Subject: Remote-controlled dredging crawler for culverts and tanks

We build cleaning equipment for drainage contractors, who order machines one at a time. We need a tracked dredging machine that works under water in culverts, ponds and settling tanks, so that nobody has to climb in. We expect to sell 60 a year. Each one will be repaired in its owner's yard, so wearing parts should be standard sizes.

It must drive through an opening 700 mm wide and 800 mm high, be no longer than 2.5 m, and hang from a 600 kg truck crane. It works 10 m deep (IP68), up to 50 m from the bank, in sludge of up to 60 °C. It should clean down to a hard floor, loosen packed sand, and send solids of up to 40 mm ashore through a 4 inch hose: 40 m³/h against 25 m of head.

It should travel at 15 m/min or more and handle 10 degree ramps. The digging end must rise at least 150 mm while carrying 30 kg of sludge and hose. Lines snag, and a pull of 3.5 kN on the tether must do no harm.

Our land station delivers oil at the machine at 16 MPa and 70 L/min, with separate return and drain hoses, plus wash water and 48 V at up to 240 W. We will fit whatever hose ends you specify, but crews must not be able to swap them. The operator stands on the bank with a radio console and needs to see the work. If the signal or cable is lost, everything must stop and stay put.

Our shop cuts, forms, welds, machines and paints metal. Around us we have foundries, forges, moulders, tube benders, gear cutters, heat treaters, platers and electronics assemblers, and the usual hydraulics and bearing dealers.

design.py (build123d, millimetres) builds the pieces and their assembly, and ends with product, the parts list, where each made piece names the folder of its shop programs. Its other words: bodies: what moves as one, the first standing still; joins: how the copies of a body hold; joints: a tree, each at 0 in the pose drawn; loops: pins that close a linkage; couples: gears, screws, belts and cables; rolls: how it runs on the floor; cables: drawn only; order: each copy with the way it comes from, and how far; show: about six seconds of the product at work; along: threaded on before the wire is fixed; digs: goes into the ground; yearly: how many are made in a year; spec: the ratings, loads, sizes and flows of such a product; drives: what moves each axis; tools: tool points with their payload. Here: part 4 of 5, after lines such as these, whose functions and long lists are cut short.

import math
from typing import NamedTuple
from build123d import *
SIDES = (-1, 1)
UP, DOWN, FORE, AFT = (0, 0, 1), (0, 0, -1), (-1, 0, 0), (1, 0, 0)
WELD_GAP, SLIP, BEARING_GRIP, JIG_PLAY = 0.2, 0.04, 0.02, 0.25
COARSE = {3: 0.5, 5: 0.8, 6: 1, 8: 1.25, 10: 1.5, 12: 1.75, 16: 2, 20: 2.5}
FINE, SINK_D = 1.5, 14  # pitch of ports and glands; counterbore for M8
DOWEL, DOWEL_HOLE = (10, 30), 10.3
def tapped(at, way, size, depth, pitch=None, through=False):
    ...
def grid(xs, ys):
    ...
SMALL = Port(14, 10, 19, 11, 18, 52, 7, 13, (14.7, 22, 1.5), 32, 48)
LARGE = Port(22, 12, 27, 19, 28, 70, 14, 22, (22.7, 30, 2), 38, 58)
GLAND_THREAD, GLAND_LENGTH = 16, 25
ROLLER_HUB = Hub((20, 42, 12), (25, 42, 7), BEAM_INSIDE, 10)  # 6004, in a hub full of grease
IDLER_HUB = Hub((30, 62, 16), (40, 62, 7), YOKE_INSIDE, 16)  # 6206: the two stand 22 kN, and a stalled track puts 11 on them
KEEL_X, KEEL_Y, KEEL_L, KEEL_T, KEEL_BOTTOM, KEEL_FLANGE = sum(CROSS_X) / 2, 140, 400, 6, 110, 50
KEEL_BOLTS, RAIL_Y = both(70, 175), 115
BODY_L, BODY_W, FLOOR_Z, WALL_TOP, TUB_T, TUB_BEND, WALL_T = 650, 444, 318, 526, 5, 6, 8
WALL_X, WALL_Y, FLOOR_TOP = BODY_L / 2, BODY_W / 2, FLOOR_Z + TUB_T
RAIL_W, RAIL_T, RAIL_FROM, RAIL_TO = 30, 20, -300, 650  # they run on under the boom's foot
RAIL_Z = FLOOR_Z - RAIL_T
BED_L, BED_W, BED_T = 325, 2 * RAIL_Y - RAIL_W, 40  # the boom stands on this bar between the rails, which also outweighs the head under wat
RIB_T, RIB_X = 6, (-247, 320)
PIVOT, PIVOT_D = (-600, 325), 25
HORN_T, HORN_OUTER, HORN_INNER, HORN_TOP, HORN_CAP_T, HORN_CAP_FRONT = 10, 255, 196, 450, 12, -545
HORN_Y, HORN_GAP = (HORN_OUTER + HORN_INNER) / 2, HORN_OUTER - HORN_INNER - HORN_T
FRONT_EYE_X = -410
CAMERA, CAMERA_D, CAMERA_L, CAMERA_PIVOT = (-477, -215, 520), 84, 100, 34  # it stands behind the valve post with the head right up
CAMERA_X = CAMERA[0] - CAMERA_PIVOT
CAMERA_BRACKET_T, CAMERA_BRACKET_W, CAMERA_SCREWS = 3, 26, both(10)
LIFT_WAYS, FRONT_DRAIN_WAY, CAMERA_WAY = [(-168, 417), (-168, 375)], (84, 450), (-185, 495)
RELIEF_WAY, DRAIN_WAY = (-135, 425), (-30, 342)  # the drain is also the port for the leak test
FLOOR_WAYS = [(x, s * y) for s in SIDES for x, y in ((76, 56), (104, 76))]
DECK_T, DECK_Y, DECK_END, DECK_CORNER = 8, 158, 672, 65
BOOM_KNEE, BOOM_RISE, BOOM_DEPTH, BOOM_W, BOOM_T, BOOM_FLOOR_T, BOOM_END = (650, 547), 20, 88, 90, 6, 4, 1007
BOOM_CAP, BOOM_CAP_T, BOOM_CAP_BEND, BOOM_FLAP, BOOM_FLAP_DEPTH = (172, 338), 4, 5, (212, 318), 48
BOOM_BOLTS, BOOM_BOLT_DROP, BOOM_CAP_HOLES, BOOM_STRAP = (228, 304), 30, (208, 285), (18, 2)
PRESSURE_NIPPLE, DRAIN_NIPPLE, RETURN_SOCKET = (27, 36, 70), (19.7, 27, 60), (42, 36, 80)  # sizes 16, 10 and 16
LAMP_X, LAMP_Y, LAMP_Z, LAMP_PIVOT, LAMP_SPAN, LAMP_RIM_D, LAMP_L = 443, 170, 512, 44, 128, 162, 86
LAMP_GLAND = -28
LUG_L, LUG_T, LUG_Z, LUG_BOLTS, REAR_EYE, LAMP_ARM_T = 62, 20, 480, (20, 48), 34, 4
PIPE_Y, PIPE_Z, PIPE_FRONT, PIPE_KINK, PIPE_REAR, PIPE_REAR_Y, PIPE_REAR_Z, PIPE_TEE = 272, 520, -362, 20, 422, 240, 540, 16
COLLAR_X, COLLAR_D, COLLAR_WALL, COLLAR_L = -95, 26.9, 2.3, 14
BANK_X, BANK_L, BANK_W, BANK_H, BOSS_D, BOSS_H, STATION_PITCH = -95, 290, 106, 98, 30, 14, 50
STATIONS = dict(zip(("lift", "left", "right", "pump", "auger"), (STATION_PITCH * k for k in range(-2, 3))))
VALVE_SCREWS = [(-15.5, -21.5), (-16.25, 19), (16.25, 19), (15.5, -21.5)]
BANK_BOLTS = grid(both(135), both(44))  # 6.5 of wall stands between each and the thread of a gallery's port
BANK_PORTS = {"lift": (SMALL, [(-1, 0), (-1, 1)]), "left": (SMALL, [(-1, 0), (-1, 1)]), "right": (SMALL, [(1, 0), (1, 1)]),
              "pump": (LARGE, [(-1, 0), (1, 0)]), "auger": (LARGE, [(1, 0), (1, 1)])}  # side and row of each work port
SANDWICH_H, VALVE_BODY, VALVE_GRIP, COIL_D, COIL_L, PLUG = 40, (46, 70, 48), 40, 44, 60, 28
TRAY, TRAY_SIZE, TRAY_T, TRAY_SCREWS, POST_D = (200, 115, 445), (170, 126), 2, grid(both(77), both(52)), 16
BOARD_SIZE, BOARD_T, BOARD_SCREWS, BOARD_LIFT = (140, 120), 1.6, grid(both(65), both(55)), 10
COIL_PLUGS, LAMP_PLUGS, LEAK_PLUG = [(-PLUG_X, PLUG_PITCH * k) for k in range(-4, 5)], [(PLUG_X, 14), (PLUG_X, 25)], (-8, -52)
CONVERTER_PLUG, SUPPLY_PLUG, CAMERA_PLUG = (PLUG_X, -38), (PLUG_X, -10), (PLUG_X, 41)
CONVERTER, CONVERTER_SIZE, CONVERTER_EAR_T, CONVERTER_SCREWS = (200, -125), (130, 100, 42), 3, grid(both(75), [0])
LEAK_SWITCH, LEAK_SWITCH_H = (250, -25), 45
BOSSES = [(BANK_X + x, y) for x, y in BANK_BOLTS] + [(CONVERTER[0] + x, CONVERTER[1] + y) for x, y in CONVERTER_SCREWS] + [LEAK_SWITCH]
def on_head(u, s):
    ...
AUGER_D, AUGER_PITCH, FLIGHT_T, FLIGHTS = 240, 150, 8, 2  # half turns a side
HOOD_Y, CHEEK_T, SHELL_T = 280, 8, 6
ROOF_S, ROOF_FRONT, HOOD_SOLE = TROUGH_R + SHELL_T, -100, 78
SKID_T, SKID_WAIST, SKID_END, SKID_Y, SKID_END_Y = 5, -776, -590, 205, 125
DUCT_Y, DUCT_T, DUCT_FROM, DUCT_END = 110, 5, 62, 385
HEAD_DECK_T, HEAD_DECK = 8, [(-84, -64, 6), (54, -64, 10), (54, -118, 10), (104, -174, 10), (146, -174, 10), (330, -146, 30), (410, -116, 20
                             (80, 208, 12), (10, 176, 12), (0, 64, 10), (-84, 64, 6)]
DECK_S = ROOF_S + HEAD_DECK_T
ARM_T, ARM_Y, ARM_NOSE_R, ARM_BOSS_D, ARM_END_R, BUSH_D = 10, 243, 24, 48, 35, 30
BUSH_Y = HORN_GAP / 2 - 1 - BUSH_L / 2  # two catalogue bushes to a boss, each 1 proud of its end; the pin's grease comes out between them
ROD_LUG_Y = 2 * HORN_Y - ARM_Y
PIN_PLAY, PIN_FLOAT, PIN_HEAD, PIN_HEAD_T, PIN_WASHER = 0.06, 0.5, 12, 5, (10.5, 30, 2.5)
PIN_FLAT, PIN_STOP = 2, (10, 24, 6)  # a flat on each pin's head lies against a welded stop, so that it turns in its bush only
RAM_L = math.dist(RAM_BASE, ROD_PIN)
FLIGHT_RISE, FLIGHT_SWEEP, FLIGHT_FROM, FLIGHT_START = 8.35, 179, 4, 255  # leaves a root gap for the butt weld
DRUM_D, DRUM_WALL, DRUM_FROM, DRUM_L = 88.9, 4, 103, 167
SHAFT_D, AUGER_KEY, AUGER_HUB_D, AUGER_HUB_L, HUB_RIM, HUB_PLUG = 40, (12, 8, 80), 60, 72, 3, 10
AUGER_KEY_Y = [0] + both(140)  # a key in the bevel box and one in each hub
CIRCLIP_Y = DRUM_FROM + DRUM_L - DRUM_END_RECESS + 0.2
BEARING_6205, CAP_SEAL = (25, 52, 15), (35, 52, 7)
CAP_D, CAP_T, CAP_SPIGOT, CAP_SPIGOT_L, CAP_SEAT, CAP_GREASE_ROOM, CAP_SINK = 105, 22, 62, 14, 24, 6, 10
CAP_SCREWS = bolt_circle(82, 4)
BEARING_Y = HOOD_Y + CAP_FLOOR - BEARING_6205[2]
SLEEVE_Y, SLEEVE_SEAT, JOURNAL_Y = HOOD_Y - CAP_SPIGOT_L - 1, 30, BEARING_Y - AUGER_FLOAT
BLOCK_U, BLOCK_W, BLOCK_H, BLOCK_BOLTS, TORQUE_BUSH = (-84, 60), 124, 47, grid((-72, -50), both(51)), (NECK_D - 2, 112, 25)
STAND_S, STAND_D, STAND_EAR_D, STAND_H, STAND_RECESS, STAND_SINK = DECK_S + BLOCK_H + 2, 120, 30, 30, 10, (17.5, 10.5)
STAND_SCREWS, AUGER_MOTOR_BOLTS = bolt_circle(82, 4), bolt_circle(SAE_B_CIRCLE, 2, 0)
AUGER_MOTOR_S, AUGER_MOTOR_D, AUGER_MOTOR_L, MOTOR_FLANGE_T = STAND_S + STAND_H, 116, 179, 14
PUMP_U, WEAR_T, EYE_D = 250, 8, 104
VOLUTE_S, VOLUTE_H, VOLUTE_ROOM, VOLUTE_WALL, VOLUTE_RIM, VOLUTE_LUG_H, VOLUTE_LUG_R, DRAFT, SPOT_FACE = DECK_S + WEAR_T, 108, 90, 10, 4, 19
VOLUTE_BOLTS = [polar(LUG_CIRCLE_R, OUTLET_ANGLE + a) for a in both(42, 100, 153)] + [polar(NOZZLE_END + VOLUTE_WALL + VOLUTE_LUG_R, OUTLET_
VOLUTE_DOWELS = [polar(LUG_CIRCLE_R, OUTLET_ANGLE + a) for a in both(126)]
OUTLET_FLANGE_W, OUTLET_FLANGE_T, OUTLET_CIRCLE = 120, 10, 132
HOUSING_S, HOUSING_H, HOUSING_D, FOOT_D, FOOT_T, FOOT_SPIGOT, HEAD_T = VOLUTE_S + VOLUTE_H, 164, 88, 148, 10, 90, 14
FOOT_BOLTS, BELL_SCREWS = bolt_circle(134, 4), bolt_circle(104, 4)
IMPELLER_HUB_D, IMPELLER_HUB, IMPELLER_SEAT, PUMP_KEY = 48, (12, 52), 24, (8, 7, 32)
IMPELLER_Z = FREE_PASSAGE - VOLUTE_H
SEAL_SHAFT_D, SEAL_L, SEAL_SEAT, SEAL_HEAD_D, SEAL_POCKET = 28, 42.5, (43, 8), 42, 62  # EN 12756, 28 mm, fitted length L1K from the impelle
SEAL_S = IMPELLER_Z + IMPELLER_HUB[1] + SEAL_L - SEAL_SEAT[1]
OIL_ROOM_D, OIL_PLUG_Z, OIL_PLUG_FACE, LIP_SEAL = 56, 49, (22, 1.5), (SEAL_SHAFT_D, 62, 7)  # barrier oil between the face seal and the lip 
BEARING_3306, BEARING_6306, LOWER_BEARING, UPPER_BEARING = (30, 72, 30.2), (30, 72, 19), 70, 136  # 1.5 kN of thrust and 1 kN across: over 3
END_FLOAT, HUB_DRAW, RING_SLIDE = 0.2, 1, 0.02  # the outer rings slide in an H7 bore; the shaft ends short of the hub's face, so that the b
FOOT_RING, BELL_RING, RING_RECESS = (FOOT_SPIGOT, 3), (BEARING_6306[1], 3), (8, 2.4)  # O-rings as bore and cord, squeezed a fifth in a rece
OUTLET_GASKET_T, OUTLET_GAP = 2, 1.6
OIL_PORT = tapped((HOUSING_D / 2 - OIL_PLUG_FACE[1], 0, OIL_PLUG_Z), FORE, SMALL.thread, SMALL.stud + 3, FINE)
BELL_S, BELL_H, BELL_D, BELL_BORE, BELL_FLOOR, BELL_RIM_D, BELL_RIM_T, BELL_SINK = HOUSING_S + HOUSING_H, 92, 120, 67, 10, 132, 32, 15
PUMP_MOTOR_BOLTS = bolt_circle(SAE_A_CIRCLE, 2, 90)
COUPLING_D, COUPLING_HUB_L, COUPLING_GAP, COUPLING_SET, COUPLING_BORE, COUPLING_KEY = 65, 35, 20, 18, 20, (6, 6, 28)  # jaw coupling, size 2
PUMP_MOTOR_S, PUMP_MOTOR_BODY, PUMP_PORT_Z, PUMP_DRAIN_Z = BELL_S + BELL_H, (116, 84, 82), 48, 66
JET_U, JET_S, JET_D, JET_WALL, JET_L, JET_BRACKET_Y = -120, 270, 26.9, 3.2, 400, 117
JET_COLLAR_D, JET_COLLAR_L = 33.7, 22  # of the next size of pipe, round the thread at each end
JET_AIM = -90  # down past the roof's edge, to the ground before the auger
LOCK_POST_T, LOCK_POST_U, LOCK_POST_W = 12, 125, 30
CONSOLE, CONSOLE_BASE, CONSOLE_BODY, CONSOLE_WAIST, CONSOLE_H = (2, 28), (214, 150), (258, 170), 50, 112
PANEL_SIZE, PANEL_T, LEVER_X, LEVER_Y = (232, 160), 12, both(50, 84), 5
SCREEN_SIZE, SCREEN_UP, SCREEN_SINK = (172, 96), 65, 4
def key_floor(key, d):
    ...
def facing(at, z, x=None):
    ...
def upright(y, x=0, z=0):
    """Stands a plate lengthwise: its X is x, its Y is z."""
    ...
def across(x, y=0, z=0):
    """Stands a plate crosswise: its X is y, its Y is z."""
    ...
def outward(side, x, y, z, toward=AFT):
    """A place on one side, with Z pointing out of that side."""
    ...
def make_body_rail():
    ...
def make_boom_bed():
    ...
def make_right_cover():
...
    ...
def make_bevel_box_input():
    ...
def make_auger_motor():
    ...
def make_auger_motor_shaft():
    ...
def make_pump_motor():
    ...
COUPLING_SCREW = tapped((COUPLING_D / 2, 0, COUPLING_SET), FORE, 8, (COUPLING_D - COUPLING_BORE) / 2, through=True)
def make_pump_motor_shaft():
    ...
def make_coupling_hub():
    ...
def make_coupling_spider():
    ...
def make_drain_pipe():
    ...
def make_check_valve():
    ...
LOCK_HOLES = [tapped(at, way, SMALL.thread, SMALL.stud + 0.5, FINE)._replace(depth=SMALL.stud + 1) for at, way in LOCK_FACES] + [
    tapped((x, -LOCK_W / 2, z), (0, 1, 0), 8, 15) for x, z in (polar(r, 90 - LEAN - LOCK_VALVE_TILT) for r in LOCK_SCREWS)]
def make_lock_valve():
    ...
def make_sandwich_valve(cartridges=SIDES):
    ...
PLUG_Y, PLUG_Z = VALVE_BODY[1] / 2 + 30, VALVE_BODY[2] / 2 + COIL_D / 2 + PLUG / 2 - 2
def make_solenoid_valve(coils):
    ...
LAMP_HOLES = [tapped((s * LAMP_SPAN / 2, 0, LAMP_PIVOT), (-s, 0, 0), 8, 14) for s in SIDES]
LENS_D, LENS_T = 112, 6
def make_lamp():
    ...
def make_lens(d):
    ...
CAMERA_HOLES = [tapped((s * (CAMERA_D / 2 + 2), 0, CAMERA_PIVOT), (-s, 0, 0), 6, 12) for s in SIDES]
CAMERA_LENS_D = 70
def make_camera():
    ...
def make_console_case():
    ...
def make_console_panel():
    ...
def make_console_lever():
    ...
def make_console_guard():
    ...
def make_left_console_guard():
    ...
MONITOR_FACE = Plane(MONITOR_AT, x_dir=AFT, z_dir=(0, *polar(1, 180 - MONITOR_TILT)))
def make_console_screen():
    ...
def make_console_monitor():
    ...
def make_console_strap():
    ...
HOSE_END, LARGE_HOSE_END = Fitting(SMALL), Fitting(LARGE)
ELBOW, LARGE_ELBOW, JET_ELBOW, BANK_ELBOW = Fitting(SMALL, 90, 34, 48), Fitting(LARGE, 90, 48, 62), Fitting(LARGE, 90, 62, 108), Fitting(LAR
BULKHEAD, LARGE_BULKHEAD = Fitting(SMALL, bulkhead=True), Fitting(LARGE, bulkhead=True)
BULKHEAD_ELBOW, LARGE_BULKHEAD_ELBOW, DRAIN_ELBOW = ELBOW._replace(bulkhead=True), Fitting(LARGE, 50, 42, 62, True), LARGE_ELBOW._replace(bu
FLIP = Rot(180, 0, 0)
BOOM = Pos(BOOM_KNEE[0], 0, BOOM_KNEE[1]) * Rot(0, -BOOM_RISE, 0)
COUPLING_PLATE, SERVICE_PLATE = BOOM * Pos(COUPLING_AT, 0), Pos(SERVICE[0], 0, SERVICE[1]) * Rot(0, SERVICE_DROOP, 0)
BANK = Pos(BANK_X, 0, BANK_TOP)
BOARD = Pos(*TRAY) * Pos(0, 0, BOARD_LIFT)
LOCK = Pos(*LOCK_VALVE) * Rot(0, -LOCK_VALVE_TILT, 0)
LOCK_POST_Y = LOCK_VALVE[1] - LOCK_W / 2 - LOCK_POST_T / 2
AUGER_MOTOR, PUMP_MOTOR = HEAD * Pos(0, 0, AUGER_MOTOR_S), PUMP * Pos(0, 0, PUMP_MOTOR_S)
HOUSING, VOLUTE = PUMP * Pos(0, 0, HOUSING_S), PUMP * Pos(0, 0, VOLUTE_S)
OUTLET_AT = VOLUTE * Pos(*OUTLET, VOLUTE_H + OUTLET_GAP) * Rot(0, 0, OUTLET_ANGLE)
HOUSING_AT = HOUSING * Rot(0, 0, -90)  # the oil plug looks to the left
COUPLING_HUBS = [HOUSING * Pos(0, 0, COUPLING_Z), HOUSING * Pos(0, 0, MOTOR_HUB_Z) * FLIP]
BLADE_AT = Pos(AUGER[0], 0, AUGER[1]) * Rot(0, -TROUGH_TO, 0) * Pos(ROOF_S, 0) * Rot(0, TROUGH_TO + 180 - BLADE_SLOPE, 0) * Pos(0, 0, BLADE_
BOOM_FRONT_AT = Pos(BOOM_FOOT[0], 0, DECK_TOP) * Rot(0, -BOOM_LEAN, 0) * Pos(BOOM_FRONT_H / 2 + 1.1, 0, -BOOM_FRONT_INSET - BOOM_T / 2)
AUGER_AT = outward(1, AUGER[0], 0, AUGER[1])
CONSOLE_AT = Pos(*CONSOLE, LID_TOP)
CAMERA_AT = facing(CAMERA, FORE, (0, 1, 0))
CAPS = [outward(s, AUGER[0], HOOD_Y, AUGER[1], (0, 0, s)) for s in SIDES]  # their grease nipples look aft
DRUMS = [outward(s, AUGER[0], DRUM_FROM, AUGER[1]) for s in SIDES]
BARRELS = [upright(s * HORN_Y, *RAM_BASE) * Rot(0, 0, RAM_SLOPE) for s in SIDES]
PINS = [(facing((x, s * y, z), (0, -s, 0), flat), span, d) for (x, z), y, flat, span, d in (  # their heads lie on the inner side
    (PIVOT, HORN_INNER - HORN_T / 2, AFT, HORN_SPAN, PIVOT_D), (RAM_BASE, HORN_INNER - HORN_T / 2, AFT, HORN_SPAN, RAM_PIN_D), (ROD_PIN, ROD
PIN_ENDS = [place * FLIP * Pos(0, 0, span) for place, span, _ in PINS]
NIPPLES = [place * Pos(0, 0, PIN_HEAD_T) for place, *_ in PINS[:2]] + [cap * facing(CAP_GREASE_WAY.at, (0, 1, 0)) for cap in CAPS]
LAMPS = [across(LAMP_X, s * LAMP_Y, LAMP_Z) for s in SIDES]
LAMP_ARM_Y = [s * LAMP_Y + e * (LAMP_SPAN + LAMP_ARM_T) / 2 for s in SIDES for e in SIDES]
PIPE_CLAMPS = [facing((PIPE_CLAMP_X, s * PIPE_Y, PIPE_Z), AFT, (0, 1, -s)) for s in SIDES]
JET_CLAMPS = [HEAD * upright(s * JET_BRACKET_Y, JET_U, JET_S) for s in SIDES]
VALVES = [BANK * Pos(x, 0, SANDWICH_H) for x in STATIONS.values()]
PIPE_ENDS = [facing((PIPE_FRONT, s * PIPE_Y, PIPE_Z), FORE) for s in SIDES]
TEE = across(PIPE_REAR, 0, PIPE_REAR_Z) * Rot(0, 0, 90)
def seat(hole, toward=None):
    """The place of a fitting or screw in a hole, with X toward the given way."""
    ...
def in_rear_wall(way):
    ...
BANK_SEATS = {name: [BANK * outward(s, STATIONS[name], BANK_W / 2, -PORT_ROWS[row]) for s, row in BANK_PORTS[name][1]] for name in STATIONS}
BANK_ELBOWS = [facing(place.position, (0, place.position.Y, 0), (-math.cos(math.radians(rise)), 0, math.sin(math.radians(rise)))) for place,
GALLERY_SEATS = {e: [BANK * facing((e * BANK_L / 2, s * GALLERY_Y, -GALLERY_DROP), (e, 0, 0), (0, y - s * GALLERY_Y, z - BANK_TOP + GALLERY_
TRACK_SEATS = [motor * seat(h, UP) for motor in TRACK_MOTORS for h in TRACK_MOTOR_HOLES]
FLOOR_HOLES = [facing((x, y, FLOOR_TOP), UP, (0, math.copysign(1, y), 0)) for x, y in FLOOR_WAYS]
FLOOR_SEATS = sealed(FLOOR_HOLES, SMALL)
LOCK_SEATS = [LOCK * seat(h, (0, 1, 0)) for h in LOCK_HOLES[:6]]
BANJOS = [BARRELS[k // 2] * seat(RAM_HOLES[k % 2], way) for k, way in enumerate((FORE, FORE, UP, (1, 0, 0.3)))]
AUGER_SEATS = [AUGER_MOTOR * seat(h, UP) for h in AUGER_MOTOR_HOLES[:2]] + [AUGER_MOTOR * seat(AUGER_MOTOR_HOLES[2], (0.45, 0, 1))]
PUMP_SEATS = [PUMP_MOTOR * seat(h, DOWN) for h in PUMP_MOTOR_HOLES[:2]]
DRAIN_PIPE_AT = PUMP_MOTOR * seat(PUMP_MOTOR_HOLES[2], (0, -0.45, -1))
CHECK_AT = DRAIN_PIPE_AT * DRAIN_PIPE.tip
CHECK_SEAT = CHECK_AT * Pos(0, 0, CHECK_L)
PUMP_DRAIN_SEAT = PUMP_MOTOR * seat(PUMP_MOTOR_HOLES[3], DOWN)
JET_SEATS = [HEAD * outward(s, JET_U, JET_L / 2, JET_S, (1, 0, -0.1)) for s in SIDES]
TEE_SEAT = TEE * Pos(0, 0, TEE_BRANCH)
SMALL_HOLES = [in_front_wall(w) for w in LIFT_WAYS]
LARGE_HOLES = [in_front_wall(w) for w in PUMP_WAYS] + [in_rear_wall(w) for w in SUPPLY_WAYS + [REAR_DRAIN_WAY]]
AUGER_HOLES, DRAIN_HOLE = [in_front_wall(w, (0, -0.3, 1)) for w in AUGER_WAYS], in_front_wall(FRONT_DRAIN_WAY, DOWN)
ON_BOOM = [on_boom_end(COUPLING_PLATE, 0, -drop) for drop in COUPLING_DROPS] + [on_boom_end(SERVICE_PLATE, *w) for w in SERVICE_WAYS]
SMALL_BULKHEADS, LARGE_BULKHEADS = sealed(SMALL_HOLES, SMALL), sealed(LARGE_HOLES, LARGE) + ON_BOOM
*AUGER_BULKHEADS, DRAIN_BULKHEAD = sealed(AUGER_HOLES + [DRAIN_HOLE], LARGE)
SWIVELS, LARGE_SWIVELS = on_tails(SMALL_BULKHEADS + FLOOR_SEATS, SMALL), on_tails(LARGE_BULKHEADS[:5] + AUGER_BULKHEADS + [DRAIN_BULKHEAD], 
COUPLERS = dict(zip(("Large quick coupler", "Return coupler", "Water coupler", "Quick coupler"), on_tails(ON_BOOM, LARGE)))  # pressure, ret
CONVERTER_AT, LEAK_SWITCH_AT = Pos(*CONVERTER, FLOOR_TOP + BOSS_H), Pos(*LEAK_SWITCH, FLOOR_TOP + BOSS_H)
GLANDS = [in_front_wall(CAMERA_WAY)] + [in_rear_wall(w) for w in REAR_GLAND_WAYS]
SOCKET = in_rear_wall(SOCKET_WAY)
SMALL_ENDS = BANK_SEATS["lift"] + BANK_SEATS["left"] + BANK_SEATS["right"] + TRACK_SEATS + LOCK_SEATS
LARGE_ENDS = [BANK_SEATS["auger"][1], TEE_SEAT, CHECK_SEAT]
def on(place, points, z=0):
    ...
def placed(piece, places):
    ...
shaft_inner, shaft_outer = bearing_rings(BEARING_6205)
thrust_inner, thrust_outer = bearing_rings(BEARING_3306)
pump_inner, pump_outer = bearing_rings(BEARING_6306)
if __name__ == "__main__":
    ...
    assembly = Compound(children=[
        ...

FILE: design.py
        *placed(make_body_rail(), [Pos(0, s * RAIL_Y, RAIL_Z + RAIL_T / 2) for s in SIDES]),  # Body rail
        *placed(make_hex_bolt(12, 25), [Pos(KEEL_X + x, s * RAIL_Y, RAIL_Z - KEEL_T) * FLIP for s in SIDES for x in KEEL_BOLTS]),  # Keel bolt
        *placed(make_dowel(), [Pos(KEEL_X, s * RAIL_Y, FLOOR_Z - DOWEL[1]) for s in SIDES] + on(PUMP, VOLUTE_DOWELS, ROOF_S)),  # Dowel
        make_left_cover(),  # Left cover-1
        make_right_cover(),  # Right cover-1
        *placed(make_cover_rib(), [facing((x, s * WALL_Y, 0), (s, 0, 0), (0, s, 0)) for s in SIDES for x in RIB_X]),  # Cover rib
        *placed(make_outer_horn(), [upright(s * HORN_OUTER) for s in SIDES]),  # Outer horn
        *placed(make_inner_horn(), [upright(s * HORN_INNER) for s in SIDES]),  # Inner horn
        *placed(make_horn_cap(), [Pos(0, s * HORN_Y, HORN_TOP - HORN_CAP_T / 2) for s in SIDES]),  # Horn cap
        Pos(0, 0, FLOOR_Z + DECK_T / 2) * make_rear_deck(),  # Rear deck-1
        Pos(WALL_X + BED_L / 2, 0, FLOOR_Z - BED_T / 2) * make_boom_bed(),  # Boom bed-1
        BOOM_FRONT_AT * make_boom_front(),  # Boom front-1
        *placed(make_boom_side(), [upright(s * (BOOM_W - BOOM_T) / 2) for s in SIDES]),  # Boom side
        upright(0) * make_boom_floor(),  # Boom floor-1
        BOOM * make_boom_cap(),  # Boom cap-1
        *placed(make_boom_strap(), [BOOM * outward(s, 0, BOOM_W / 2 + BOOM_CAP_T + BOOM_STRAP[1] / 2, -BOOM_BOLT_DROP) for s in SIDES]),  # Boom strap
        *placed(make_hex_bolt(6, 12), [BOOM * outward(s, x, BOOM_W / 2 + BOOM_CAP_T + BOOM_STRAP[1], -BOOM_BOLT_DROP) for s in SIDES for x in BOOM_BOLTS]),  # Boom bolt
        COUPLING_PLATE * across(0) * make_coupling_plate(),  # Coupling plate-1
        SERVICE_PLATE * across(0) * make_service_plate(),  # Service plate-1
        *placed(make_eye_bolt(), [Pos(FRONT_EYE_X, s * HORN_Y, HORN_TOP) for s in SIDES] + [Pos(WALL_X + REAR_EYE, s * LAMP_Y, LUG_Z + LUG_T / 2) for s in SIDES]),  # Eye bolt
        *placed(make_lamp_lug(), [Pos(WALL_X, s * LAMP_Y, LUG_Z) for s in SIDES]),  # Lamp lug
        *placed(make_lamp_arm(), [upright(y, WALL_X, LUG_Z) for y in LAMP_ARM_Y]),  # Lamp arm
        *placed(make_lamp(), LAMPS),  # Lamp
        *placed(make_lens(LENS_D), [p * Pos(0, 0, LAMP_L - LENS_T) for p in LAMPS]),  # Lamp glass
        *placed(make_hex_bolt(8, 16), [facing((x, y + e * LAMP_ARM_T / 2, z), (0, e, 0)) for y, e in zip(LAMP_ARM_Y, SIDES * 2) for x, z in [(WALL_X + u, LUG_Z) for u in LUG_BOLTS] + [(LAMP_X + LAMP_PIVOT, LAMP_Z)]]),  # Lamp bolt
        Pos(CAMERA_X, CAMERA[1], HORN_TOP) * make_camera_bracket(),  # Camera bracket-1
        CAMERA_AT * make_camera(),  # Camera-1
        CAMERA_AT * Pos(0, 0, CAMERA_L - LENS_T) * make_lens(CAMERA_LENS_D),  # Camera glass-1
        *placed(make_cap_screw(6, 12), [Pos(CAMERA_X, y - HORN_Y, HORN_TOP + CAMERA_BRACKET_T) for y in CAMERA_SCREWS] + [CAMERA_AT * seat(h) * Pos(0, 0, CAMERA_BRACKET_T) for h in CAMERA_HOLES]),  # Camera screw
        make_left_pipe(),  # Left pipe-1
        make_right_pipe(),  # Right pipe-1
        *placed(make_pipe_collar(), [across(COLLAR_X, s * PIPE_Y, PIPE_Z) for s in SIDES]),  # Pipe collar
        TEE * make_pipe_tee(),  # Pipe tee-1
        *placed(make_pipe_end(), PIPE_ENDS),  # Pipe hose end
        *placed(make_pipe_stand(), PIPE_CLAMPS),  # Pipe stand
        *placed(make_pipe_clamp(), PIPE_CLAMPS),  # Pipe clamp
        *placed(make_cap_screw(6, 35), [p * seat(h) for p in PIPE_CLAMPS for h in PIPE_CLAMP_HOLES]),  # Pipe clamp screw

        *placed(make_floor_boss(), on(Location(), BOSSES, FLOOR_TOP)),  # Floor boss
        BANK * make_manifold(),  # Manifold-1
        *placed(make_cap_screw(8, 110), on(BANK, BANK_BOLTS)),  # Manifold screw
        *placed(make_plug(LARGE), GALLERY_SEATS[-1]),  # Gallery plug
        *placed(make_sandwich_valve(), [BANK * Pos(STATIONS[name], 0) for name in ("lift", "auger")]),  # Relief valve
        *placed(make_sandwich_valve(), [BANK * Pos(STATIONS[name], 0) for name in ("left", "right")]),  # Brake valve
        BANK * Pos(STATIONS["pump"], 0) * make_sandwich_valve([-1]),  # Flow regulator-1
        *placed(make_solenoid_valve(SIDES), VALVES[:3] + VALVES[4:]),  # Reversing valve
        VALVES[3] * make_solenoid_valve([1]),  # Pump valve-1
        *placed(make_cap_screw(5, 90), [p for valve in VALVES for p in on(valve, VALVE_SCREWS, VALVE_GRIP)]),  # Valve screw
        *placed(make_tray_post(), on(Pos(*TRAY[:2]), TRAY_SCREWS, FLOOR_TOP)),  # Tray post
        Pos(*TRAY) * Pos(0, 0, TRAY_T / 2) * make_tray(),  # Tray-1
        *placed(make_pan_screw(5, 10), on(Pos(*TRAY), TRAY_SCREWS, TRAY_T)),  # Tray screw
        *placed(make_ring(3, 4.2, BOARD_LIFT), on(Pos(*TRAY), BOARD_SCREWS)),  # Standoff
        BOARD * make_driver_board(),  # Driver board-1
        *placed(make_pan_screw(3, 6), on(BOARD, BOARD_SCREWS, BOARD_T)),  # Board screw
        CONVERTER_AT * make_converter(),  # Converter-1
        *placed(make_cap_screw(8, 12), on(CONVERTER_AT, CONVERTER_SCREWS, CONVERTER_EAR_T)),  # Converter screw
        LEAK_SWITCH_AT * make_leak_switch(),  # Leak switch-1
        in_rear_wall(RELIEF_WAY) * make_body_relief(),  # Body relief valve-1
        in_rear_wall(DRAIN_WAY) * make_plug(SMALL),  # Drain plug-1

        make_hood_shell(),  # Hood shell-1
        *placed(make_hood_side(), [upright(s * (HOOD_Y - CHEEK_T / 2)) for s in SIDES]),  # Hood side
        Pos(0, 0, HOOD_SOLE - SKID_T / 2) * make_skid(),  # Skid-1
        *placed(make_duct_side(), [upright(s * DUCT_Y) for s in SIDES]),  # Duct side
        across(on_head(DUCT_END, ROOF_S)[0] - DUCT_T / 2) * make_duct_back(),  # Duct back-1
        HEAD * across(DUCT_FROM + DUCT_T / 2, 0, ROOF_S - DUCT_FRONT_H / 2) * make_duct_front(),  # Duct front-1
        BLADE_AT * make_cutting_edge(),  # Cutting edge-1
        HEAD * Pos(0, 0, ROOF_S + HEAD_DECK_T / 2) * make_head_deck(),  # Head deck-1
        *placed(make_lift_arm(), [upright(s * ARM_Y) for s in SIDES]),  # Lift arm
        *placed(make_rod_lug(), [upright(s * ROD_LUG_Y) for s in SIDES]),  # Rod lug
        *placed(make_arm_boss(), [upright(s * HORN_Y, *PIVOT) for s in SIDES]),  # Arm boss
        *placed(make_pivot_bush(), [upright(s * HORN_Y + e * BUSH_Y, *PIVOT) for s in SIDES for e in SIDES]),  # Pivot bush
        *placed(make_pivot_pin(), [p for p, *_ in PINS[:2]]),  # Pivot pin
        *placed(make_grease_nipple(), NIPPLES),  # Grease nipple
        *placed(make_base_pin(), [p for p, *_ in PINS[2:4]]),  # Base pin
        *placed(make_rod_pin(), [p for p, *_ in PINS[4:]]),  # Rod pin
        *placed(make_pin_stop(), [p * Pos(d / 2 + PIN_FLAT + JIG_PLAY + PIN_STOP[0] / 2, 0, PIN_STOP[2] / 2) for p, _, d in PINS]),  # Pin stop
        *placed(make_ring(*PIN_WASHER), PIN_ENDS[:4]),  # Pin washer
        *placed(make_hex_bolt(10, 16), [p * Pos(0, 0, PIN_WASHER[2]) for p in PIN_ENDS[:4]]),  # Pin bolt
        *placed(make_ring(*PIN_WASHER), PIN_ENDS[4:]),  # Rod pin washer
        *placed(make_cap_screw(10, 16), [p * Pos(0, 0, PIN_WASHER[2]) for p in PIN_ENDS[4:]]),  # Rod pin screw
        *placed(make_ram_barrel(), BARRELS),  # Cylinder barrel
        *placed(make_ram_rod(), [p * Pos(-RAM_L, 0) for p in BARRELS]),  # Cylinder rod
        *placed(make_bearing_cap(), CAPS),  # Bearing cap
        *placed(make_cap_screw(8, 20), [p for cap in CAPS for p in on(cap, CAP_SCREWS, CAP_T - CAP_SINK)]),  # Cap screw
        *placed(shaft_inner, [p * Pos(0, 0, BEARING_Y - HOOD_Y) for p in CAPS]),  # Auger bearing inner
        *placed(shaft_outer, [p * Pos(0, 0, BEARING_Y - HOOD_Y) for p in CAPS]),  # Auger bearing outer
        *placed(make_mud_seal(*CAP_SEAL), [p * Pos(0, 0, 0.5 - CAP_SPIGOT_L) for p in CAPS]),  # Auger seal
        AUGER_AT * make_auger_shaft(),  # Auger shaft-1

        *placed(make_key(AUGER_KEY), [AUGER_AT * Pos(key_floor(AUGER_KEY, SHAFT_D), 0, y) for y in AUGER_KEY_Y]),  # Auger key
        *placed(make_auger_drum(), DRUMS),  # Auger drum
        *placed(make_auger_sleeve(), [p * Pos(0, 0, SLEEVE_Y - DRUM_FROM) for p in DRUMS]),  # Auger sleeve
        *placed(make_auger_hub(), DRUMS),  # Auger hub
        *placed(make_drum_end(), [p * Pos(0, 0, DRUM_L) for p in DRUMS]),  # Drum end
        *placed(make_circlip(), [p * Pos(0, 0, CIRCLIP_Y - DRUM_FROM) for p in DRUMS]),  # Auger circlip
        *placed(make_left_hand_flight(), [DRUMS[1] * Pos(0, 0, FLIGHT_FROM + k * AUGER_PITCH / 2) * Rot(0, 0, 180 * k + FLIGHT_START) for k in range(FLIGHTS)]),  # Left-hand flight
        *placed(make_right_hand_flight(), [DRUMS[0] * Pos(0, 0, FLIGHT_FROM + k * AUGER_PITCH / 2) * Rot(0, 0, 180 * k - FLIGHT_START) for k in range(FLIGHTS)]),  # Right-hand flight
        HEAD * make_bevel_box(),  # Bevel box-1
        AUGER_AT * make_bevel_box_output(),  # Bevel box output-1
        HEAD * make_bevel_box_input(),  # Bevel box input-1
        HEAD * Pos(0, 0, DECK_S) * make_torque_block(),  # Torque block-1
        HEAD * Pos(0, 0, DECK_S + BLOCK_H - TORQUE_BUSH[2]) * make_ring(*TORQUE_BUSH),  # Torque bush-1
        *placed(make_cap_screw(8, 55), on(HEAD, BLOCK_BOLTS, DECK_S + BLOCK_H)),  # Block screw
        HEAD * Pos(0, 0, STAND_S) * make_motor_stand(),  # Motor stand-1
        *placed(make_cap_screw(10, 25), on(HEAD, STAND_SCREWS, AUGER_MOTOR_S - STAND_RECESS - STAND_SINK[1])),  # Stand screw
        AUGER_MOTOR * make_auger_motor(),  # Auger motor-1
        AUGER_MOTOR * make_auger_motor_shaft(),  # Auger motor shaft-1
        *placed(make_hex_bolt(12, 35), on(AUGER_MOTOR, AUGER_MOTOR_BOLTS, MOTOR_FLANGE_T)),  # Auger motor bolt

        PUMP * Pos(0, 0, DECK_S + WEAR_T / 2) * make_wear_plate(),  # Wear plate-1
        VOLUTE * make_volute(),  # Volute-1
        *placed(make_cap_screw(10, 35), on(VOLUTE, VOLUTE_BOLTS, VOLUTE_LUG_H)),  # Volute screw
        HOUSING * Pos(0, 0, IMPELLER_Z) * make_impeller(),  # Impeller-1
        HOUSING * Pos(0, 0, SHAFT_FOOT - HUB_DRAW) * FLIP * make_ring(8.4, 36, 3),  # Impeller washer-1
        HOUSING * Pos(0, 0, SHAFT_FOOT - HUB_DRAW - 3) * FLIP * make_hex_bolt(8, 20),  # Impeller bolt-1
        HOUSING * make_pump_shaft(),  # Pump shaft-1
        HOUSING * Pos(key_floor(PUMP_KEY, IMPELLER_SEAT), 0, PUMP_KEYS[0][2]) * make_key(PUMP_KEY),  # Pump key-1
        HOUSING * Pos(key_floor(COUPLING_KEY, COUPLING_BORE), 0, PUMP_KEYS[1][2]) * make_key(COUPLING_KEY),  # Coupling key-1
        HOUSING * Pos(0, 0, SHAFT_SHOULDER) * make_ring(SEAL_SHAFT_D - SLIP, SEAL_HEAD_D, SEAL_S - SHAFT_SHOULDER),  # Face seal head-1
        HOUSING * Pos(0, 0, SEAL_S) * make_ring(SEAL_SHAFT_D + 2, SEAL_SEAT[0] + SLIP, SEAL_SEAT[1]),  # Face seal seat-1
        HOUSING * Pos(0, 0, LIP_SEAL_Z) * make_ring(*LIP_SEAL),  # Pump lip seal-1
        HOUSING * Pos(0, 0, LOWER_BEARING) * thrust_inner,  # Thrust bearing inner-1
        HOUSING * Pos(0, 0, LOWER_BEARING) * thrust_outer,  # Thrust bearing outer-1
        HOUSING * Pos(0, 0, LOWER_BEARING + BEARING_3306[2]) * make_bearing_spacer(),  # Bearing spacer-1
        HOUSING * Pos(0, 0, UPPER_BEARING) * pump_inner,  # Pump bearing inner-1
        HOUSING * Pos(0, 0, UPPER_BEARING) * pump_outer,  # Pump bearing outer-1
        HOUSING_AT * make_bearing_housing(),  # Bearing housing-1
        HOUSING * Pos(0, 0, -RING_RECESS[1] / 2) * make_o_ring(*FOOT_RING),  # Foot O-ring-1
        HOUSING * Pos(0, 0, HOUSING_H - RING_RECESS[1] / 2) * make_o_ring(*BELL_RING),  # Bell O-ring-1
        HOUSING_AT * seat(OIL_PORT) * make_plug(SMALL),  # Oil plug-1
        *placed(make_cap_screw(8, 20), on(HOUSING, FOOT_BOLTS, FOOT_T)),  # Housing screw
        PUMP * Pos(0, 0, BELL_S) * make_motor_bell(),  # Motor bell-1
        *placed(make_cap_screw(8, 90), on(PUMP, BELL_SCREWS, PUMP_MOTOR_S - BELL_SINK)),  # Bell screw
        *placed(make_coupling_hub(), COUPLING_HUBS),  # Coupling hub
        COUPLING_HUBS[0] * Pos(0, 0, COUPLING_HUB_L + 2.5) * make_coupling_spider(),  # Coupling spider-1
        *placed(make_set_screw(8, 20), [p * seat(COUPLING_SCREW) for p in COUPLING_HUBS]),  # Coupling screw
        PUMP_MOTOR * make_pump_motor(),  # Pump motor-1
        PUMP_MOTOR * make_pump_motor_shaft(),  # Pump motor shaft-1
        *placed(make_cap_screw(10, 35), on(PUMP_MOTOR, PUMP_MOTOR_BOLTS, MOTOR_FLANGE_T)),  # Pump motor screw
        OUTLET_AT * Pos(0, 0, OUTLET_FLANGE_T / 2) * make_outlet_flange(),  # Outlet flange-1
        OUTLET_AT * Pos(0, 0, -OUTLET_GAP / 2) * make_outlet_gasket(),  # Outlet gasket-1
        OUTLET_AT * make_outlet_spigot(),  # Outlet spigot-1
        *placed(make_cap_screw(8, 20), on(OUTLET_AT, OUTLET_BOLTS, OUTLET_FLANGE_T)),  # Outlet screw
        *placed(make_jet_bracket(), [HEAD * upright(s * JET_BRACKET_Y) for s in SIDES]),  # Jet bracket
        HEAD * upright(0, JET_U, JET_S) * Rot(0, 0, JET_AIM) * make_jet_bar(),  # Jet bar-1
        *placed(make_jet_collar(), [HEAD * upright(s * ((JET_L - JET_COLLAR_L) / 2 - JET_WALL), JET_U, JET_S) for s in SIDES]),  # Jet collar
        *placed(make_jet_clamp(), JET_CLAMPS),  # Jet clamp
        *placed(make_hex_bolt(8, 30), [p * seat(h) for p in JET_CLAMPS for h in JET_CLAMP_HOLES]),  # Jet clamp bolt
        upright(LOCK_POST_Y) * make_valve_post(),  # Valve post-1
        LOCK * make_lock_valve(),  # Load-holding valve-1
        *placed(make_hex_bolt(8, 25), [LOCK * seat(h) * Pos(0, 0, LOCK_POST_T) for h in LOCK_HOLES[6:]]),  # Valve post bolt

        *placed(make_fitting(HOSE_END), SMALL_ENDS),  # Hose end
        *placed(make_fitting(LARGE_HOSE_END), LARGE_ENDS),  # Large hose end
        *placed(make_fitting(LARGE_ELBOW), AUGER_SEATS + PUMP_SEATS + [PUMP_DRAIN_SEAT] + GALLERY_SEATS[1]),  # Large hose elbow
        *placed(make_fitting(BANK_ELBOW), BANK_ELBOWS),  # Bank elbow
        *placed(make_fitting(JET_ELBOW), JET_SEATS),  # Jet elbow
        *placed(make_banjo(), BANJOS),  # Banjo
        DRAIN_PIPE_AT * make_drain_pipe(),  # Drain bend-1
        CHECK_AT * make_check_valve(),  # Check valve-1
        *placed(make_fitting(BULKHEAD), SMALL_BULKHEADS),  # Bulkhead
        *placed(make_fitting(BULKHEAD_ELBOW), FLOOR_SEATS),  # Bulkhead elbow
        *placed(make_nut(SMALL.thread, 21, 7), [p * FLIP * Pos(0, 0, WALL_T) for p in SMALL_HOLES] + [p * FLIP * Pos(0, 0, TUB_T) for p in FLOOR_HOLES]),  # Bulkhead nut
        *placed(make_ring(*SMALL.seal), SMALL_HOLES + FLOOR_HOLES),  # Bonded seal
        *placed(make_ring(*LARGE.seal), LARGE_HOLES + AUGER_HOLES + [DRAIN_HOLE]),  # Large bonded seal
        *placed(make_fitting(LARGE_BULKHEAD), LARGE_BULKHEADS),  # Large bulkhead
        *placed(make_fitting(LARGE_BULKHEAD_ELBOW), AUGER_BULKHEADS),  # Large bulkhead elbow
        DRAIN_BULKHEAD * make_fitting(DRAIN_ELBOW),  # Drain elbow-1
        *placed(make_nut(LARGE.thread, 30, 8), [p * FLIP * Pos(0, 0, WALL_T) for p in LARGE_HOLES + ON_BOOM + AUGER_HOLES + [DRAIN_HOLE]]),  # Large bulkhead nut
        *placed(make_swivel(SMALL), SWIVELS),  # Swivel end
        *placed(make_swivel(LARGE), LARGE_SWIVELS),  # Large swivel end
        COUPLERS["Large quick coupler"] * make_coupler(PRESSURE_NIPPLE),  # Large quick coupler-1
        COUPLERS["Return coupler"] * make_return_coupler(),  # Return coupler-1
        COUPLERS["Water coupler"] * make_water_coupler(),  # Water coupler-1
        COUPLERS["Quick coupler"] * make_coupler(DRAIN_NIPPLE),  # Quick coupler-1
        *placed(make_gland(), GLANDS),  # Cable gland
        SOCKET * make_umbilical_socket(),  # Umbilical socket-1

        CONSOLE_AT * make_console_case(),  # Console case-1
        CONSOLE_AT * Pos(0, 0, CONSOLE_H) * make_console_panel(),  # Console panel-1
        *placed(make_console_lever(), on(CONSOLE_AT, grid(LEVER_X, [LEVER_Y]), CONSOLE_H + PANEL_T)),  # Console lever
        CONSOLE_AT * Pos(0, 0, CONSOLE_H) * make_console_guard(),  # Console guard-1
        CONSOLE_AT * Pos(0, 0, CONSOLE_H) * make_left_console_guard(),  # Console left guard-1
        CONSOLE_AT * make_console_monitor(),  # Console monitor-1
        CONSOLE_AT * MONITOR_FACE.location * Pos(0, SCREEN_UP, -SCREEN_SINK) * make_console_screen(),  # Console screen-1
        CONSOLE_AT * make_console_strap(),  # Console strap-1
    ])


# ================================================================ hoses and cables
def ahead(place, distance):
    return (place * Pos(0, 0, distance)).position


def line(d, start, *rest, finish="black rubber", bend=4):
    """A hose or cable from (body, place, straight run) by corners (body, point) to (body, place, straight run)."""
    *corners, end = rest
    route = [(start[0], start[1].position), (start[0], ahead(*start[1:])), *[(b, Vector(p)) for b, p in corners], (end[0], ahead(*end[1:])), (end[0], end[1].position)]
    legs = [b[1] - a[1] for a, b in zip(route, route[1:])]
    ways = [leg.normalized() for leg in legs]
    wanted = [0] + [bend * d * math.tan(math.radians(a.get_angle(b)) / 2) for a, b in zip(ways, ways[1:])] + [0]
    room = [min(1, leg.length / max(a + b, 1e-6)) for leg, a, b in zip(legs, wanted, wanted[1:])]
    points = [(*route[0], ways[0])]
    for k in range(1, len(route) - 1):
        cut = wanted[k] * min(room[k - 1], room[k])
        (a, b), corner, turn = ways[k - 1:k + 1], route[k][1], math.radians(ways[k - 1].get_angle(ways[k]))
        crown = [(corner + (b - a).normalized() * cut * math.tan(turn / 4), (a + b).normalized())] if turn > 0.7 else []
        for point, way in ((corner - a * cut, a), *crown, (corner + b * cut, b)):
            if min((point - points[-1][1]).length, (point - route[-1][1]).length) > d / 2:
                points.append((route[k][0], point, way))
    points.append((*route[-1], ways[-1]))
    return {"d": d, "finish": finish, "through": [[body, [round(v, 1) for v in point], [round(v, 3) for v in way]] for body, point, way in points]}


def fixed(*points):
    return [("chassis", p) for p in points]


def carried(*points):
    return [("head", p) for p in points]


def terminal(x, y):
    return BOARD * Pos(x, y, BOARD_T + 12)


C, H = "chassis", "head"
THIN, THICK, WRAPPED, LEAD, UMBILICAL, SLEEVE = SMALL.hose, LARGE.hose, 26, 6, 10, 60
SLEEVE_CROWN, BANK_TIP_Y = (730, 80, 622), BANK_W / 2 + SMALL.length
BANK_TIPS = {name: [p * Fitting(BANK_PORTS[name][0]).tip for p in places] for name, places in BANK_SEATS.items()}
TAILS, LARGE_TAILS = [p * Pos(0, 0, SMALL.swivel) for p in SWIVELS], [p * Pos(0, 0, LARGE.swivel) for p in LARGE_SWIVELS]
LOCK_TIPS = [p * HOSE_END.tip for p in LOCK_SEATS]
COILS = [(x, s) for name, x in STATIONS.items() for s in SIDES if name != "pump" or s > 0]

# Oil: 16 MPa, 70 L/min from the 22 kW station on land, by pressure, return and drain hoses (19, 25 and 19 mm, 50 m) that end at the boom's quick couplers.
# The case drain is of 12 mm all through the robot, and open to the tank: 3.5 L/min of cold oil, 10 m down, put 2.5 bar on the motors' shaft seals, which take 5.
# At work the pump motor takes 53 L/min, held by its flow regulator, the auger motor 11, the track motors 2 each and the lift 1.5: 69.5 in all.
# The controller gives the auger its full 20 L/min and the tracks their 8 only while the pump is off.
# Hoses and valves lose 4 of the 16 MPa on the pump's circuit. The reliefs are set to 15 MPa for the tracks, 14 for the auger and 16 for the lift.
# The robot's hoses are tight-bend SAE 100R17, 21 MPa: 6 mm bends on R40 and 12 mm on R70, measured inside.
# Wash water: from the boom's tip through the tee and the two pipes to both ends of the jet bar.
# The umbilical plugs into the socket in the rear wall, whose lead ends at J10 of the driver board. It has four pairs: supply (1.5 mm2), stop loop, RS-485, and video, which a transformer balances at each end.
# Supply: 48 V 5 A from the cabinet on land; 50 m of the pair are 1.17 ohm, so 42 V arrive at full load. The converter (J14) makes 24 V 12.5 A of 30 to 60 V.
# Logic rail, 24 V behind fuse F1: the 5 V converter, controller, bus, PWM chip and leak switch (J15).
# Two lamps (0.5 A each, J11, J12) and the camera (0.3 A, J13) have a resetting fuse each, ahead of F1.
# Coil rail, 24 V behind fuse F2 (7.5 A) and relay K1: nine valve coils of 1.25 A (J1 to J9), five at a time, each on a MOSFET with a diode.
# The eight proportional coils have a PWM output each, and each pair a shunt by which its current is held.
# K1's coil is fed from land through the stop pair. The stop button on the console, or loss of radio, opens both its cores and unloads the station:
# the 4/3 valves centre, the pump valve shuts P and lets the impeller run out, and the counterbalance valves hold tracks and lift. There are no encoders or brakes.
cables = [
    # from the boom's tip to the body
    line(WRAPPED, (C, LARGE_BULKHEADS[5] * LARGE_BULKHEAD.tip, 144), *fixed((616, -24, 658), (518, -45, 618)), (C, LARGE_BULKHEADS[2] * LARGE_BULKHEAD.tip, 80), bend=3.3),
    line(WRAPPED, (C, LARGE_BULKHEADS[6] * LARGE_BULKHEAD.tip, 284), (C, LARGE_BULKHEADS[3] * LARGE_BULKHEAD.tip, 90)),
    line(THICK, (C, LARGE_BULKHEADS[7] * LARGE_BULKHEAD.tip, 36), *fixed(SLEEVE_CROWN, (610, 36, 570)), (C, TEE_SEAT * LARGE_HOSE_END.tip, 30), bend=8),
    line(THICK, (C, LARGE_BULKHEADS[8] * LARGE_BULKHEAD.tip, 36), (C, LARGE_BULKHEADS[4] * LARGE_BULKHEAD.tip, 110), bend=4.5),
    line(SLEEVE, (C, LARGE_BULKHEADS[7] * Pos(0, 0, 26), 80), *fixed(SLEEVE_CROWN), (C, facing((590, 36, 564), (1, 0.35, 0.45)), 50), finish="black fabric"),  # round the water hose; the umbilical is laced in beside it
    # inside the body
    *[line(THICK, (C, LARGE_TAILS[2 + k], run), (C, GALLERY_SEATS[1][k] * LARGE_ELBOW.tip, rise), bend=3.9) for k, run, rise in ((0, 90, 42), (1, 129, 8))],
    line(THICK, (C, LARGE_TAILS[4], 86), *fixed((-30, 92, 450)), (C, LARGE_TAILS[7], 60), bend=4.5),
    *[line(THIN, (C, BANK_TIPS["lift"][k], -LIFT_WAYS[k][0] - BANK_TIP_Y), (C, TAILS[k], 10)) for k in (0, 1)],
    *[line(THIN, (C, BANK_TIPS[name][row], run), *fixed((x, s * (BANK_TIP_Y + run), 338), (FLOOR_WAYS[k][0] - 1, s * (BANK_TIP_Y + run), 357)), (C, FLOOR_SEATS[k] * ELBOW.tip, 2))
      for k, (name, s, row, run, x) in enumerate((("left", -1, 1, 56, -41), ("left", -1, 0, 80, -40), ("right", 1, 1, 56, 0), ("right", 1, 0, 80, 0)))],
    *[line(THICK, (C, BANK_ELBOWS[k] * BANK_ELBOW.tip, 38), (C, LARGE_TAILS[k], 36)) for k in (0, 1)],
    line(THICK, (C, BANK_ELBOWS[2] * BANK_ELBOW.tip, 45), (C, LARGE_TAILS[5], 40), bend=4.5),
    line(THICK, (C, BANK_TIPS["auger"][1], 85), *fixed((-120, 200, 490)), (C, LARGE_TAILS[6], 20)),
    # to the track motors
    *[line(THIN, (C, TAILS[2 + k], 116.5), (C, TRACK_SEATS[k] * HOSE_END.tip, 8)) for k in range(4)],
    # to the head
    *[line(THICK, (C, PIPE_ENDS[k] * Pos(0, 0, PIPE_END_L), 75), *fixed((-580, s * 282, 370)), (H, (-700, s * 282, 215)), (H, (-835, s * 280, 330)), (H, JET_SEATS[k] * JET_ELBOW.tip, 45), bend=4.5) for k, s in enumerate(SIDES)],
    line(WRAPPED, (C, AUGER_BULKHEADS[0] * LARGE_BULKHEAD_ELBOW.tip, 80), (H, (-663, 29, 693)), (H, AUGER_SEATS[0] * LARGE_ELBOW.tip, 101)),
    line(WRAPPED, (C, AUGER_BULKHEADS[1] * LARGE_BULKHEAD_ELBOW.tip, 40), (C, (-514, 112, 679)), (H, (-690, 44, 641)),
         (H, AUGER_SEATS[1] * LARGE_ELBOW.tip, 45)),  # 570 long, so that its arch keeps slack with the head right down
    *[line(THICK, (C, LARGE_BULKHEADS[k] * LARGE_BULKHEAD.tip, 90), *carried((-471, s * 123, 260), (-640, s * 100, 219)), (H, PUMP_SEATS[k] * LARGE_ELBOW.tip, 136), bend=3.8) for k, s in enumerate(SIDES)],
    line(THICK, (C, DRAIN_BULKHEAD * DRAIN_ELBOW.tip, 30), *fixed((-329, 105, 242), (-494, 0, 185)), (H, PUMP_DRAIN_SEAT * LARGE_ELBOW.tip, 82)),
    line(THICK, (H, CHECK_SEAT * LARGE_HOSE_END.tip, 12), (H, AUGER_SEATS[2] * LARGE_ELBOW.tip, 12)),
    *[line(THIN, (C, SMALL_BULKHEADS[k] * BULKHEAD.tip, run), (H, corner), (H, LOCK_TIPS[5 - k], 28), bend=4.2)  # 395 long: 40 to spare with the head right down
      for k, run, corner in ((0, 30, (-567, -114, 683)), (1, 85, (-530, -126, 628)))],
    line(THIN, ("left barrel", BANJOS[0] * BANJO_TIP, 67), (H, (-836, -151, 421)), (H, LOCK_TIPS[0], 21), bend=3.8),
    line(THIN, ("left barrel", BANJOS[1] * BANJO_TIP, 69), (H, (-968, -125, 456)), (H, LOCK_TIPS[1], 55)),  # 327 long, so that it keeps its bend with the head right up
    line(THIN, ("right barrel", BANJOS[2] * BANJO_TIP, 8), *carried((-690, 55, 427), (-673, -71, 379)), (H, LOCK_TIPS[3], 54), bend=3.8),
    line(THIN, ("right barrel", BANJOS[3] * BANJO_TIP, 34), *carried((-707, 153, 430), (-737, 45, 359), (-664, -93, 364)), (H, LOCK_TIPS[2], 25), bend=3.8),
    # electric
    line(UMBILICAL, (C, SOCKET * FLIP * Pos(0, 0, SOCKET_TAIL), 31), *fixed((221, 25, 499), (190, 56, 577)), (C, terminal(*SUPPLY_PLUG), 39), bend=3.3),
    *[line(LEAD, (C, LAMPS[k] * Pos(0, LAMP_GLAND, -16) * FLIP, 22), *fixed((400, s * 70, 440)), (C, GLANDS[1 + k] * Pos(0, 0, GLAND_LENGTH), 25)) for k, s in enumerate(SIDES)],
    *[line(LEAD, (C, GLANDS[1 + k] * Pos(0, 0, GLAND_LENGTH) * FLIP, run), *fixed(*corners), (C, terminal(*LAMP_PLUGS[k]), 36 + 6 * k), bend=3.3)
      for k, run, *corners in ((0, 58, (296, 52, 458), (298, 92, 510)), (1, 50, (298, 104, 428), (306, 136, 512)))],
    line(UMBILICAL, (C, CONVERTER_AT * facing((CONVERTER_SIZE[0] / 2, 36, 18), AFT), 43), *fixed((278, 13, 399), (284, 14, 443), (318, 30, 574)), (C, terminal(*CONVERTER_PLUG), 27), bend=3.3),
    line(4, (C, LEAK_SWITCH_AT * Pos(0, 0, LEAK_SWITCH_H), 45), *fixed((239, -14, 475), (205, 44, 480)), (C, terminal(*LEAK_PLUG), 14), bend=3.3),
    line(LEAD, (C, CAMERA_AT * Pos(0, 0, -16) * FLIP, 40), (C, GLANDS[0] * Pos(0, 0, GLAND_LENGTH), 40)),
    line(LEAD, (C, GLANDS[0] * Pos(0, 0, GLAND_LENGTH) * FLIP, 90), *fixed((-200, -160, 535), (60, -160, 535), (230, 150, 535)), (C, terminal(*CAMERA_PLUG), 60)),
    *[line(LEAD, (C, BANK * outward(s, x, PLUG_Y + PLUG / 2, SANDWICH_H + PLUG_Z), 26 + 3 * (4 - k // 2)), *fixed((70 - 5 * k, s * (105 + 3 * (4 - k // 2)), 523)),
           (C, terminal(*COIL_PLUGS[k]), 55)) for k, (x, s) in enumerate(COILS)],
]


# ================================================================ product
GREEN, BLACK, ZINC, STAINLESS = "#62c20e paint", "black paint", "zinc steel", "stainless steel"
S235, S355, C45, CRMO, WEAR = "mild steel S235", "structural steel S355", "steel C45", "alloy steel 42CrMo4", "wear steel 450 HB"  # 42CrMo4 bar is bought tempered to 30 HRC
SS304, SS420, DUCTILE, AL6061 = "stainless steel 304", "stainless steel 420", "ductile iron", "aluminium 6061-T6"

MADE = {
    (S235, GREEN): ["Left beam", "Right beam", "Beam web", "Beam wall", "Cross member", "Tub", "Body rail", "Left cover", "Right cover", "Cover rib", "Boom bed", "Boom floor", "Boom cap", "Boom strap",
                    "Left pipe", "Right pipe", "Pipe collar", "Hood shell", "Jet bar", "Floor boss", "Tray post", "Pin stop", "Jet collar"],
    (S355, GREEN): ["Beam end", "Motor plate", "Rod guide", "Thrust plate", "Keel", "Yoke cheek", "Yoke bridge", "Front wall", "Rear wall", "Lid flange", "Lid", "Outer horn", "Inner horn", "Horn cap",
                    "Rear deck", "Boom side", "Boom front", "Coupling plate", "Service plate", "Lamp lug", "Pipe stand", "Pipe clamp", "Hood side", "Skid", "Duct side", "Duct back", "Duct front", "Head deck",
                    "Lift arm", "Rod lug", "Arm boss", "Bearing cap", "Auger drum", "Auger hub", "Drum end", "Bearing housing", "Outlet flange", "Outlet spigot", "Jet bracket", "Jet clamp", "Valve post",
                    "Left-hand flight", "Right-hand flight"],
    (S235, BLACK): ["Lamp arm", "Camera bracket"],
    (C45, GREEN): ["Idler", "Roller"],
    (CRMO, ZINC): ["Idler axle", "Roller axle", "Pivot pin", "Base pin", "Rod pin", "Auger shaft"],
    (CRMO, "blackened steel"): ["Pump shaft"],
    (CRMO, GREEN): ["Sprocket hub", "Impeller"],  # the impeller is cast, and hardened to 45 HRC
    (WEAR, GREEN): ["Sprocket", "Wear plate", "Cutting edge"],
    (SS304, GREEN): ["Tension rod"],
    (SS420, STAINLESS): ["Seal sleeve", "Idler sleeve", "Auger sleeve"],  # 52 HRC, ground
    (DUCTILE, GREEN): ["Volute"],  # such pumps are often of 27 % chromium iron, which the shop neither pours nor taps
    (AL6061, "aluminium"): ["Manifold", "Bearing spacer"],
    (AL6061, GREEN): ["Torque block", "Motor stand", "Motor bell"],
    ("aluminium 5052-H32", "aluminium"): ["Tray"],
    ("rubber NBR", "black rubber"): ["Outlet gasket", "Lid gasket"],  # 60 Shore A
    ("FR4", "green"): ["Driver board"],
}
STANDARD = {
    "Track motor bolt": "ISO4017 M12x25", "Keel bolt": "ISO4017 M12x25", "Hub nut": "ISO10511 M20x1.5", "Tension nut": "ISO4032 M20", "Tension locknut": "ISO4035 M20", "Axle bolt": "ISO4017 M10x20",
    "Idler bolt": "ISO4017 M16x25", "Dowel": "ISO2338 10x30", "Wheel bearing inner": "BEARING 6004", "Wheel bearing outer": "BEARING 6004", "Lid screw": "ISO7380 M10x25", "Boom bolt": "ISO4017 M6x12",
    "Lamp bolt": "ISO4017 M8x16", "Camera screw": "ISO4762 M6x12", "Pipe clamp screw": "ISO4762 M6x35", "Manifold screw": "ISO4762 M8x110", "Valve screw": "ISO4762 M5x90", "Tray screw": "ISO7045 M5x10",
    "Standoff": "STANDOFF M3x10", "Board screw": "ISO7045 M3x6", "Converter screw": "ISO4762 M8x12", "Pin bolt": "ISO4017 M10x16", "Rod pin screw": "ISO4762 M10x16", "Cap screw": "ISO4762 M8x20",
    "Auger bearing inner": "BEARING 6205", "Auger bearing outer": "BEARING 6205", "Block screw": "ISO4762 M8x55", "Stand screw": "ISO4762 M10x25", "Auger motor bolt": "ISO4017 M12x35",
    "Volute screw": "ISO4762 M10x35", "Housing screw": "ISO4762 M8x20", "Bell screw": "ISO4762 M8x90", "Coupling screw": "ISO4026 M8x20", "Pump motor screw": "ISO4762 M10x35", "Outlet screw": "ISO4762 M8x20",
    "Jet clamp bolt": "ISO4017 M8x30", "Valve post bolt": "ISO4017 M8x25", "Bulkhead nut": "ISO4035 M14x1.5", "Cable gland": "GLAND M16",
    "Foot O-ring": "ORING 90x3", "Bell O-ring": "ORING 72x3",
}
SCREW_FINISH = {"Lid screw": "blackened steel", "Cap screw": "blackened steel", **{name: GREEN for name in (
    "Hub nut", "Tension nut", "Tension locknut", "Axle bolt", "Idler bolt", "Boom bolt", "Pin bolt", "Jet clamp bolt", "Pipe clamp screw", "Block screw", "Auger motor bolt")}}


def female(holes):
    return [{"male": False, "d": h.tap, "pitch": h.pitch, "from": list(h.at), "to": list(Vector(h.at) + Vector(h.way) * h.tap_depth)} for h in holes if h.tap]


def male(d, pitch, start, end):
    return [{"male": True, "d": d, "pitch": pitch, "from": list(start), "to": list(end)}]


def bought(name, finish, grams, threads=(), material="steel"):
    return {"bought": name, "finish": finish, "material": material, "grams": grams, **({"threads": list(threads)} if threads else {})}


def stud(size, length=None):
    return male(size.thread, FINE, (0, 0, 0), (0, 0, -(length or size.stud)))


def fitting(name, kind, grams):
    return bought(f"{name} M{kind.size.thread}x1.5, 25 MPa", "chrome", grams, stud(kind.size, kind.bulkhead and kind.size.tail))


def on_tail(name, size, grams):
    return bought(f"{name} M{size.thread}x1.5, 25 MPa", "chrome", grams, female([tapped((0, 0, 0), UP, size.thread, size.stud, FINE)]))


def dirt_seal(size, grams):
    return bought("triple-lip mud seal {} x {} x {} NBR".format(*size), "black rubber", grams, material="rubber NBR")


def two_rings(name, kind, inner, outer):
    return {f"{name} inner": bought(kind, "steel", inner), f"{name} outer": bought(kind, "steel", outer)}


TRACK_MOTOR, AUGER_DRIVE, PUMP_DRIVE = "orbital hydraulic wheel motor 315 cm3, 16 MPa", "orbital hydraulic motor 200 cm3, 16 MPa, SAE B flange", "hydraulic gear motor 25 cm3, SAE A, case drain, shaft seal for 5 bar"
RAM, BEVEL_BOX = "hydraulic cylinder 40/22, 16 MPa, stroke 55 by a stop tube, bushed eyes with grease nipples", "sealed shaft-mounted bevel gearbox 1:1, size 160, hollow shafts, 450 N m"
FACE_SEAL = "rubber-bellows mechanical seal EN 12756, 28 mm, short form L1K 42.5, silicon carbide"
LAMP, CAMERA_UNIT, RADIO = "underwater LED lamp 24 V 12 W IP68", "underwater camera 24 V 7 W IP68 with ring light and transformer-balanced video", "radio console with 7 inch monitor and stop button"
UNITS = {
    "Rubber track": bought("rubber track 150 x 72 x 30 with steel cords and links", "#2a2a2a rubber", 13400, material="rubber"),
    "Track motor": bought(TRACK_MOTOR, GREEN, 9500, female(TRACK_MOTOR_HOLES)),
    "Track motor shaft": bought(TRACK_MOTOR, GREEN, 1200, male(20, FINE, (0, 0, TRACK_SHAFT_END + HUB_STUD), (0, 0, TRACK_SHAFT_END - 1))),
    "Hub washer": bought("heavy washer 21 x 46 x 4", GREEN, 42),
    "Wheel seal": dirt_seal(ROLLER_HUB.seal, 12), "Idler seal": dirt_seal(IDLER_HUB.seal, 22), "Auger seal": dirt_seal(CAP_SEAL, 15),
    "Pump lip seal": bought("shaft seal 28 x 62 x 7 NBR", "black rubber", 28, material="rubber NBR"),
    "Lid spacer": bought("spacer sleeve 10.5 x 16 x 6 A2", STAINLESS, 5, material=SS304),
    **two_rings("Idler bearing", "ball bearing 6206-2RS, 30 x 62 x 16", 70, 130), **two_rings("Pump bearing", "ball bearing 6306-2RS, 30 x 72 x 19", 120, 230),
    **two_rings("Thrust bearing", "double-row angular-contact ball bearing 3306-2RS, 30 x 72 x 30.2", 190, 340),
    "Eye bolt": bought("eye bolt DIN 580 M12", ZINC, 180, male(12, COARSE[12], (0, 0, 0), (0, 0, -20))),
    "Lamp": bought(LAMP, STAINLESS, 1500, female(LAMP_HOLES), SS304), "Lamp glass": bought(LAMP, "clear", 120, material="glass"),
    "Camera": bought(CAMERA_UNIT, STAINLESS, 1100, female(CAMERA_HOLES), SS304), "Camera glass": bought(CAMERA_UNIT, "clear", 50, material="glass"),
    "Umbilical socket": bought("underwater bulkhead socket with face O-ring and locking sleeve, 8 pins, 60 V 10 A, IP68", "black rubber", 70, male(GLAND_THREAD, FINE, (0, 0, 0), (0, 0, -SOCKET_THREAD)), "brass"),
    "Pipe tee": bought("socket-weld tee 22 mm with M22x1.5 branch", GREEN, 190, female([tapped((0, 0, TEE_BRANCH), DOWN, LARGE.thread, LARGE.stud + 2, FINE)])),
    "Pipe hose end": bought("hose end with 22L cutting-ring union", "chrome", 240),
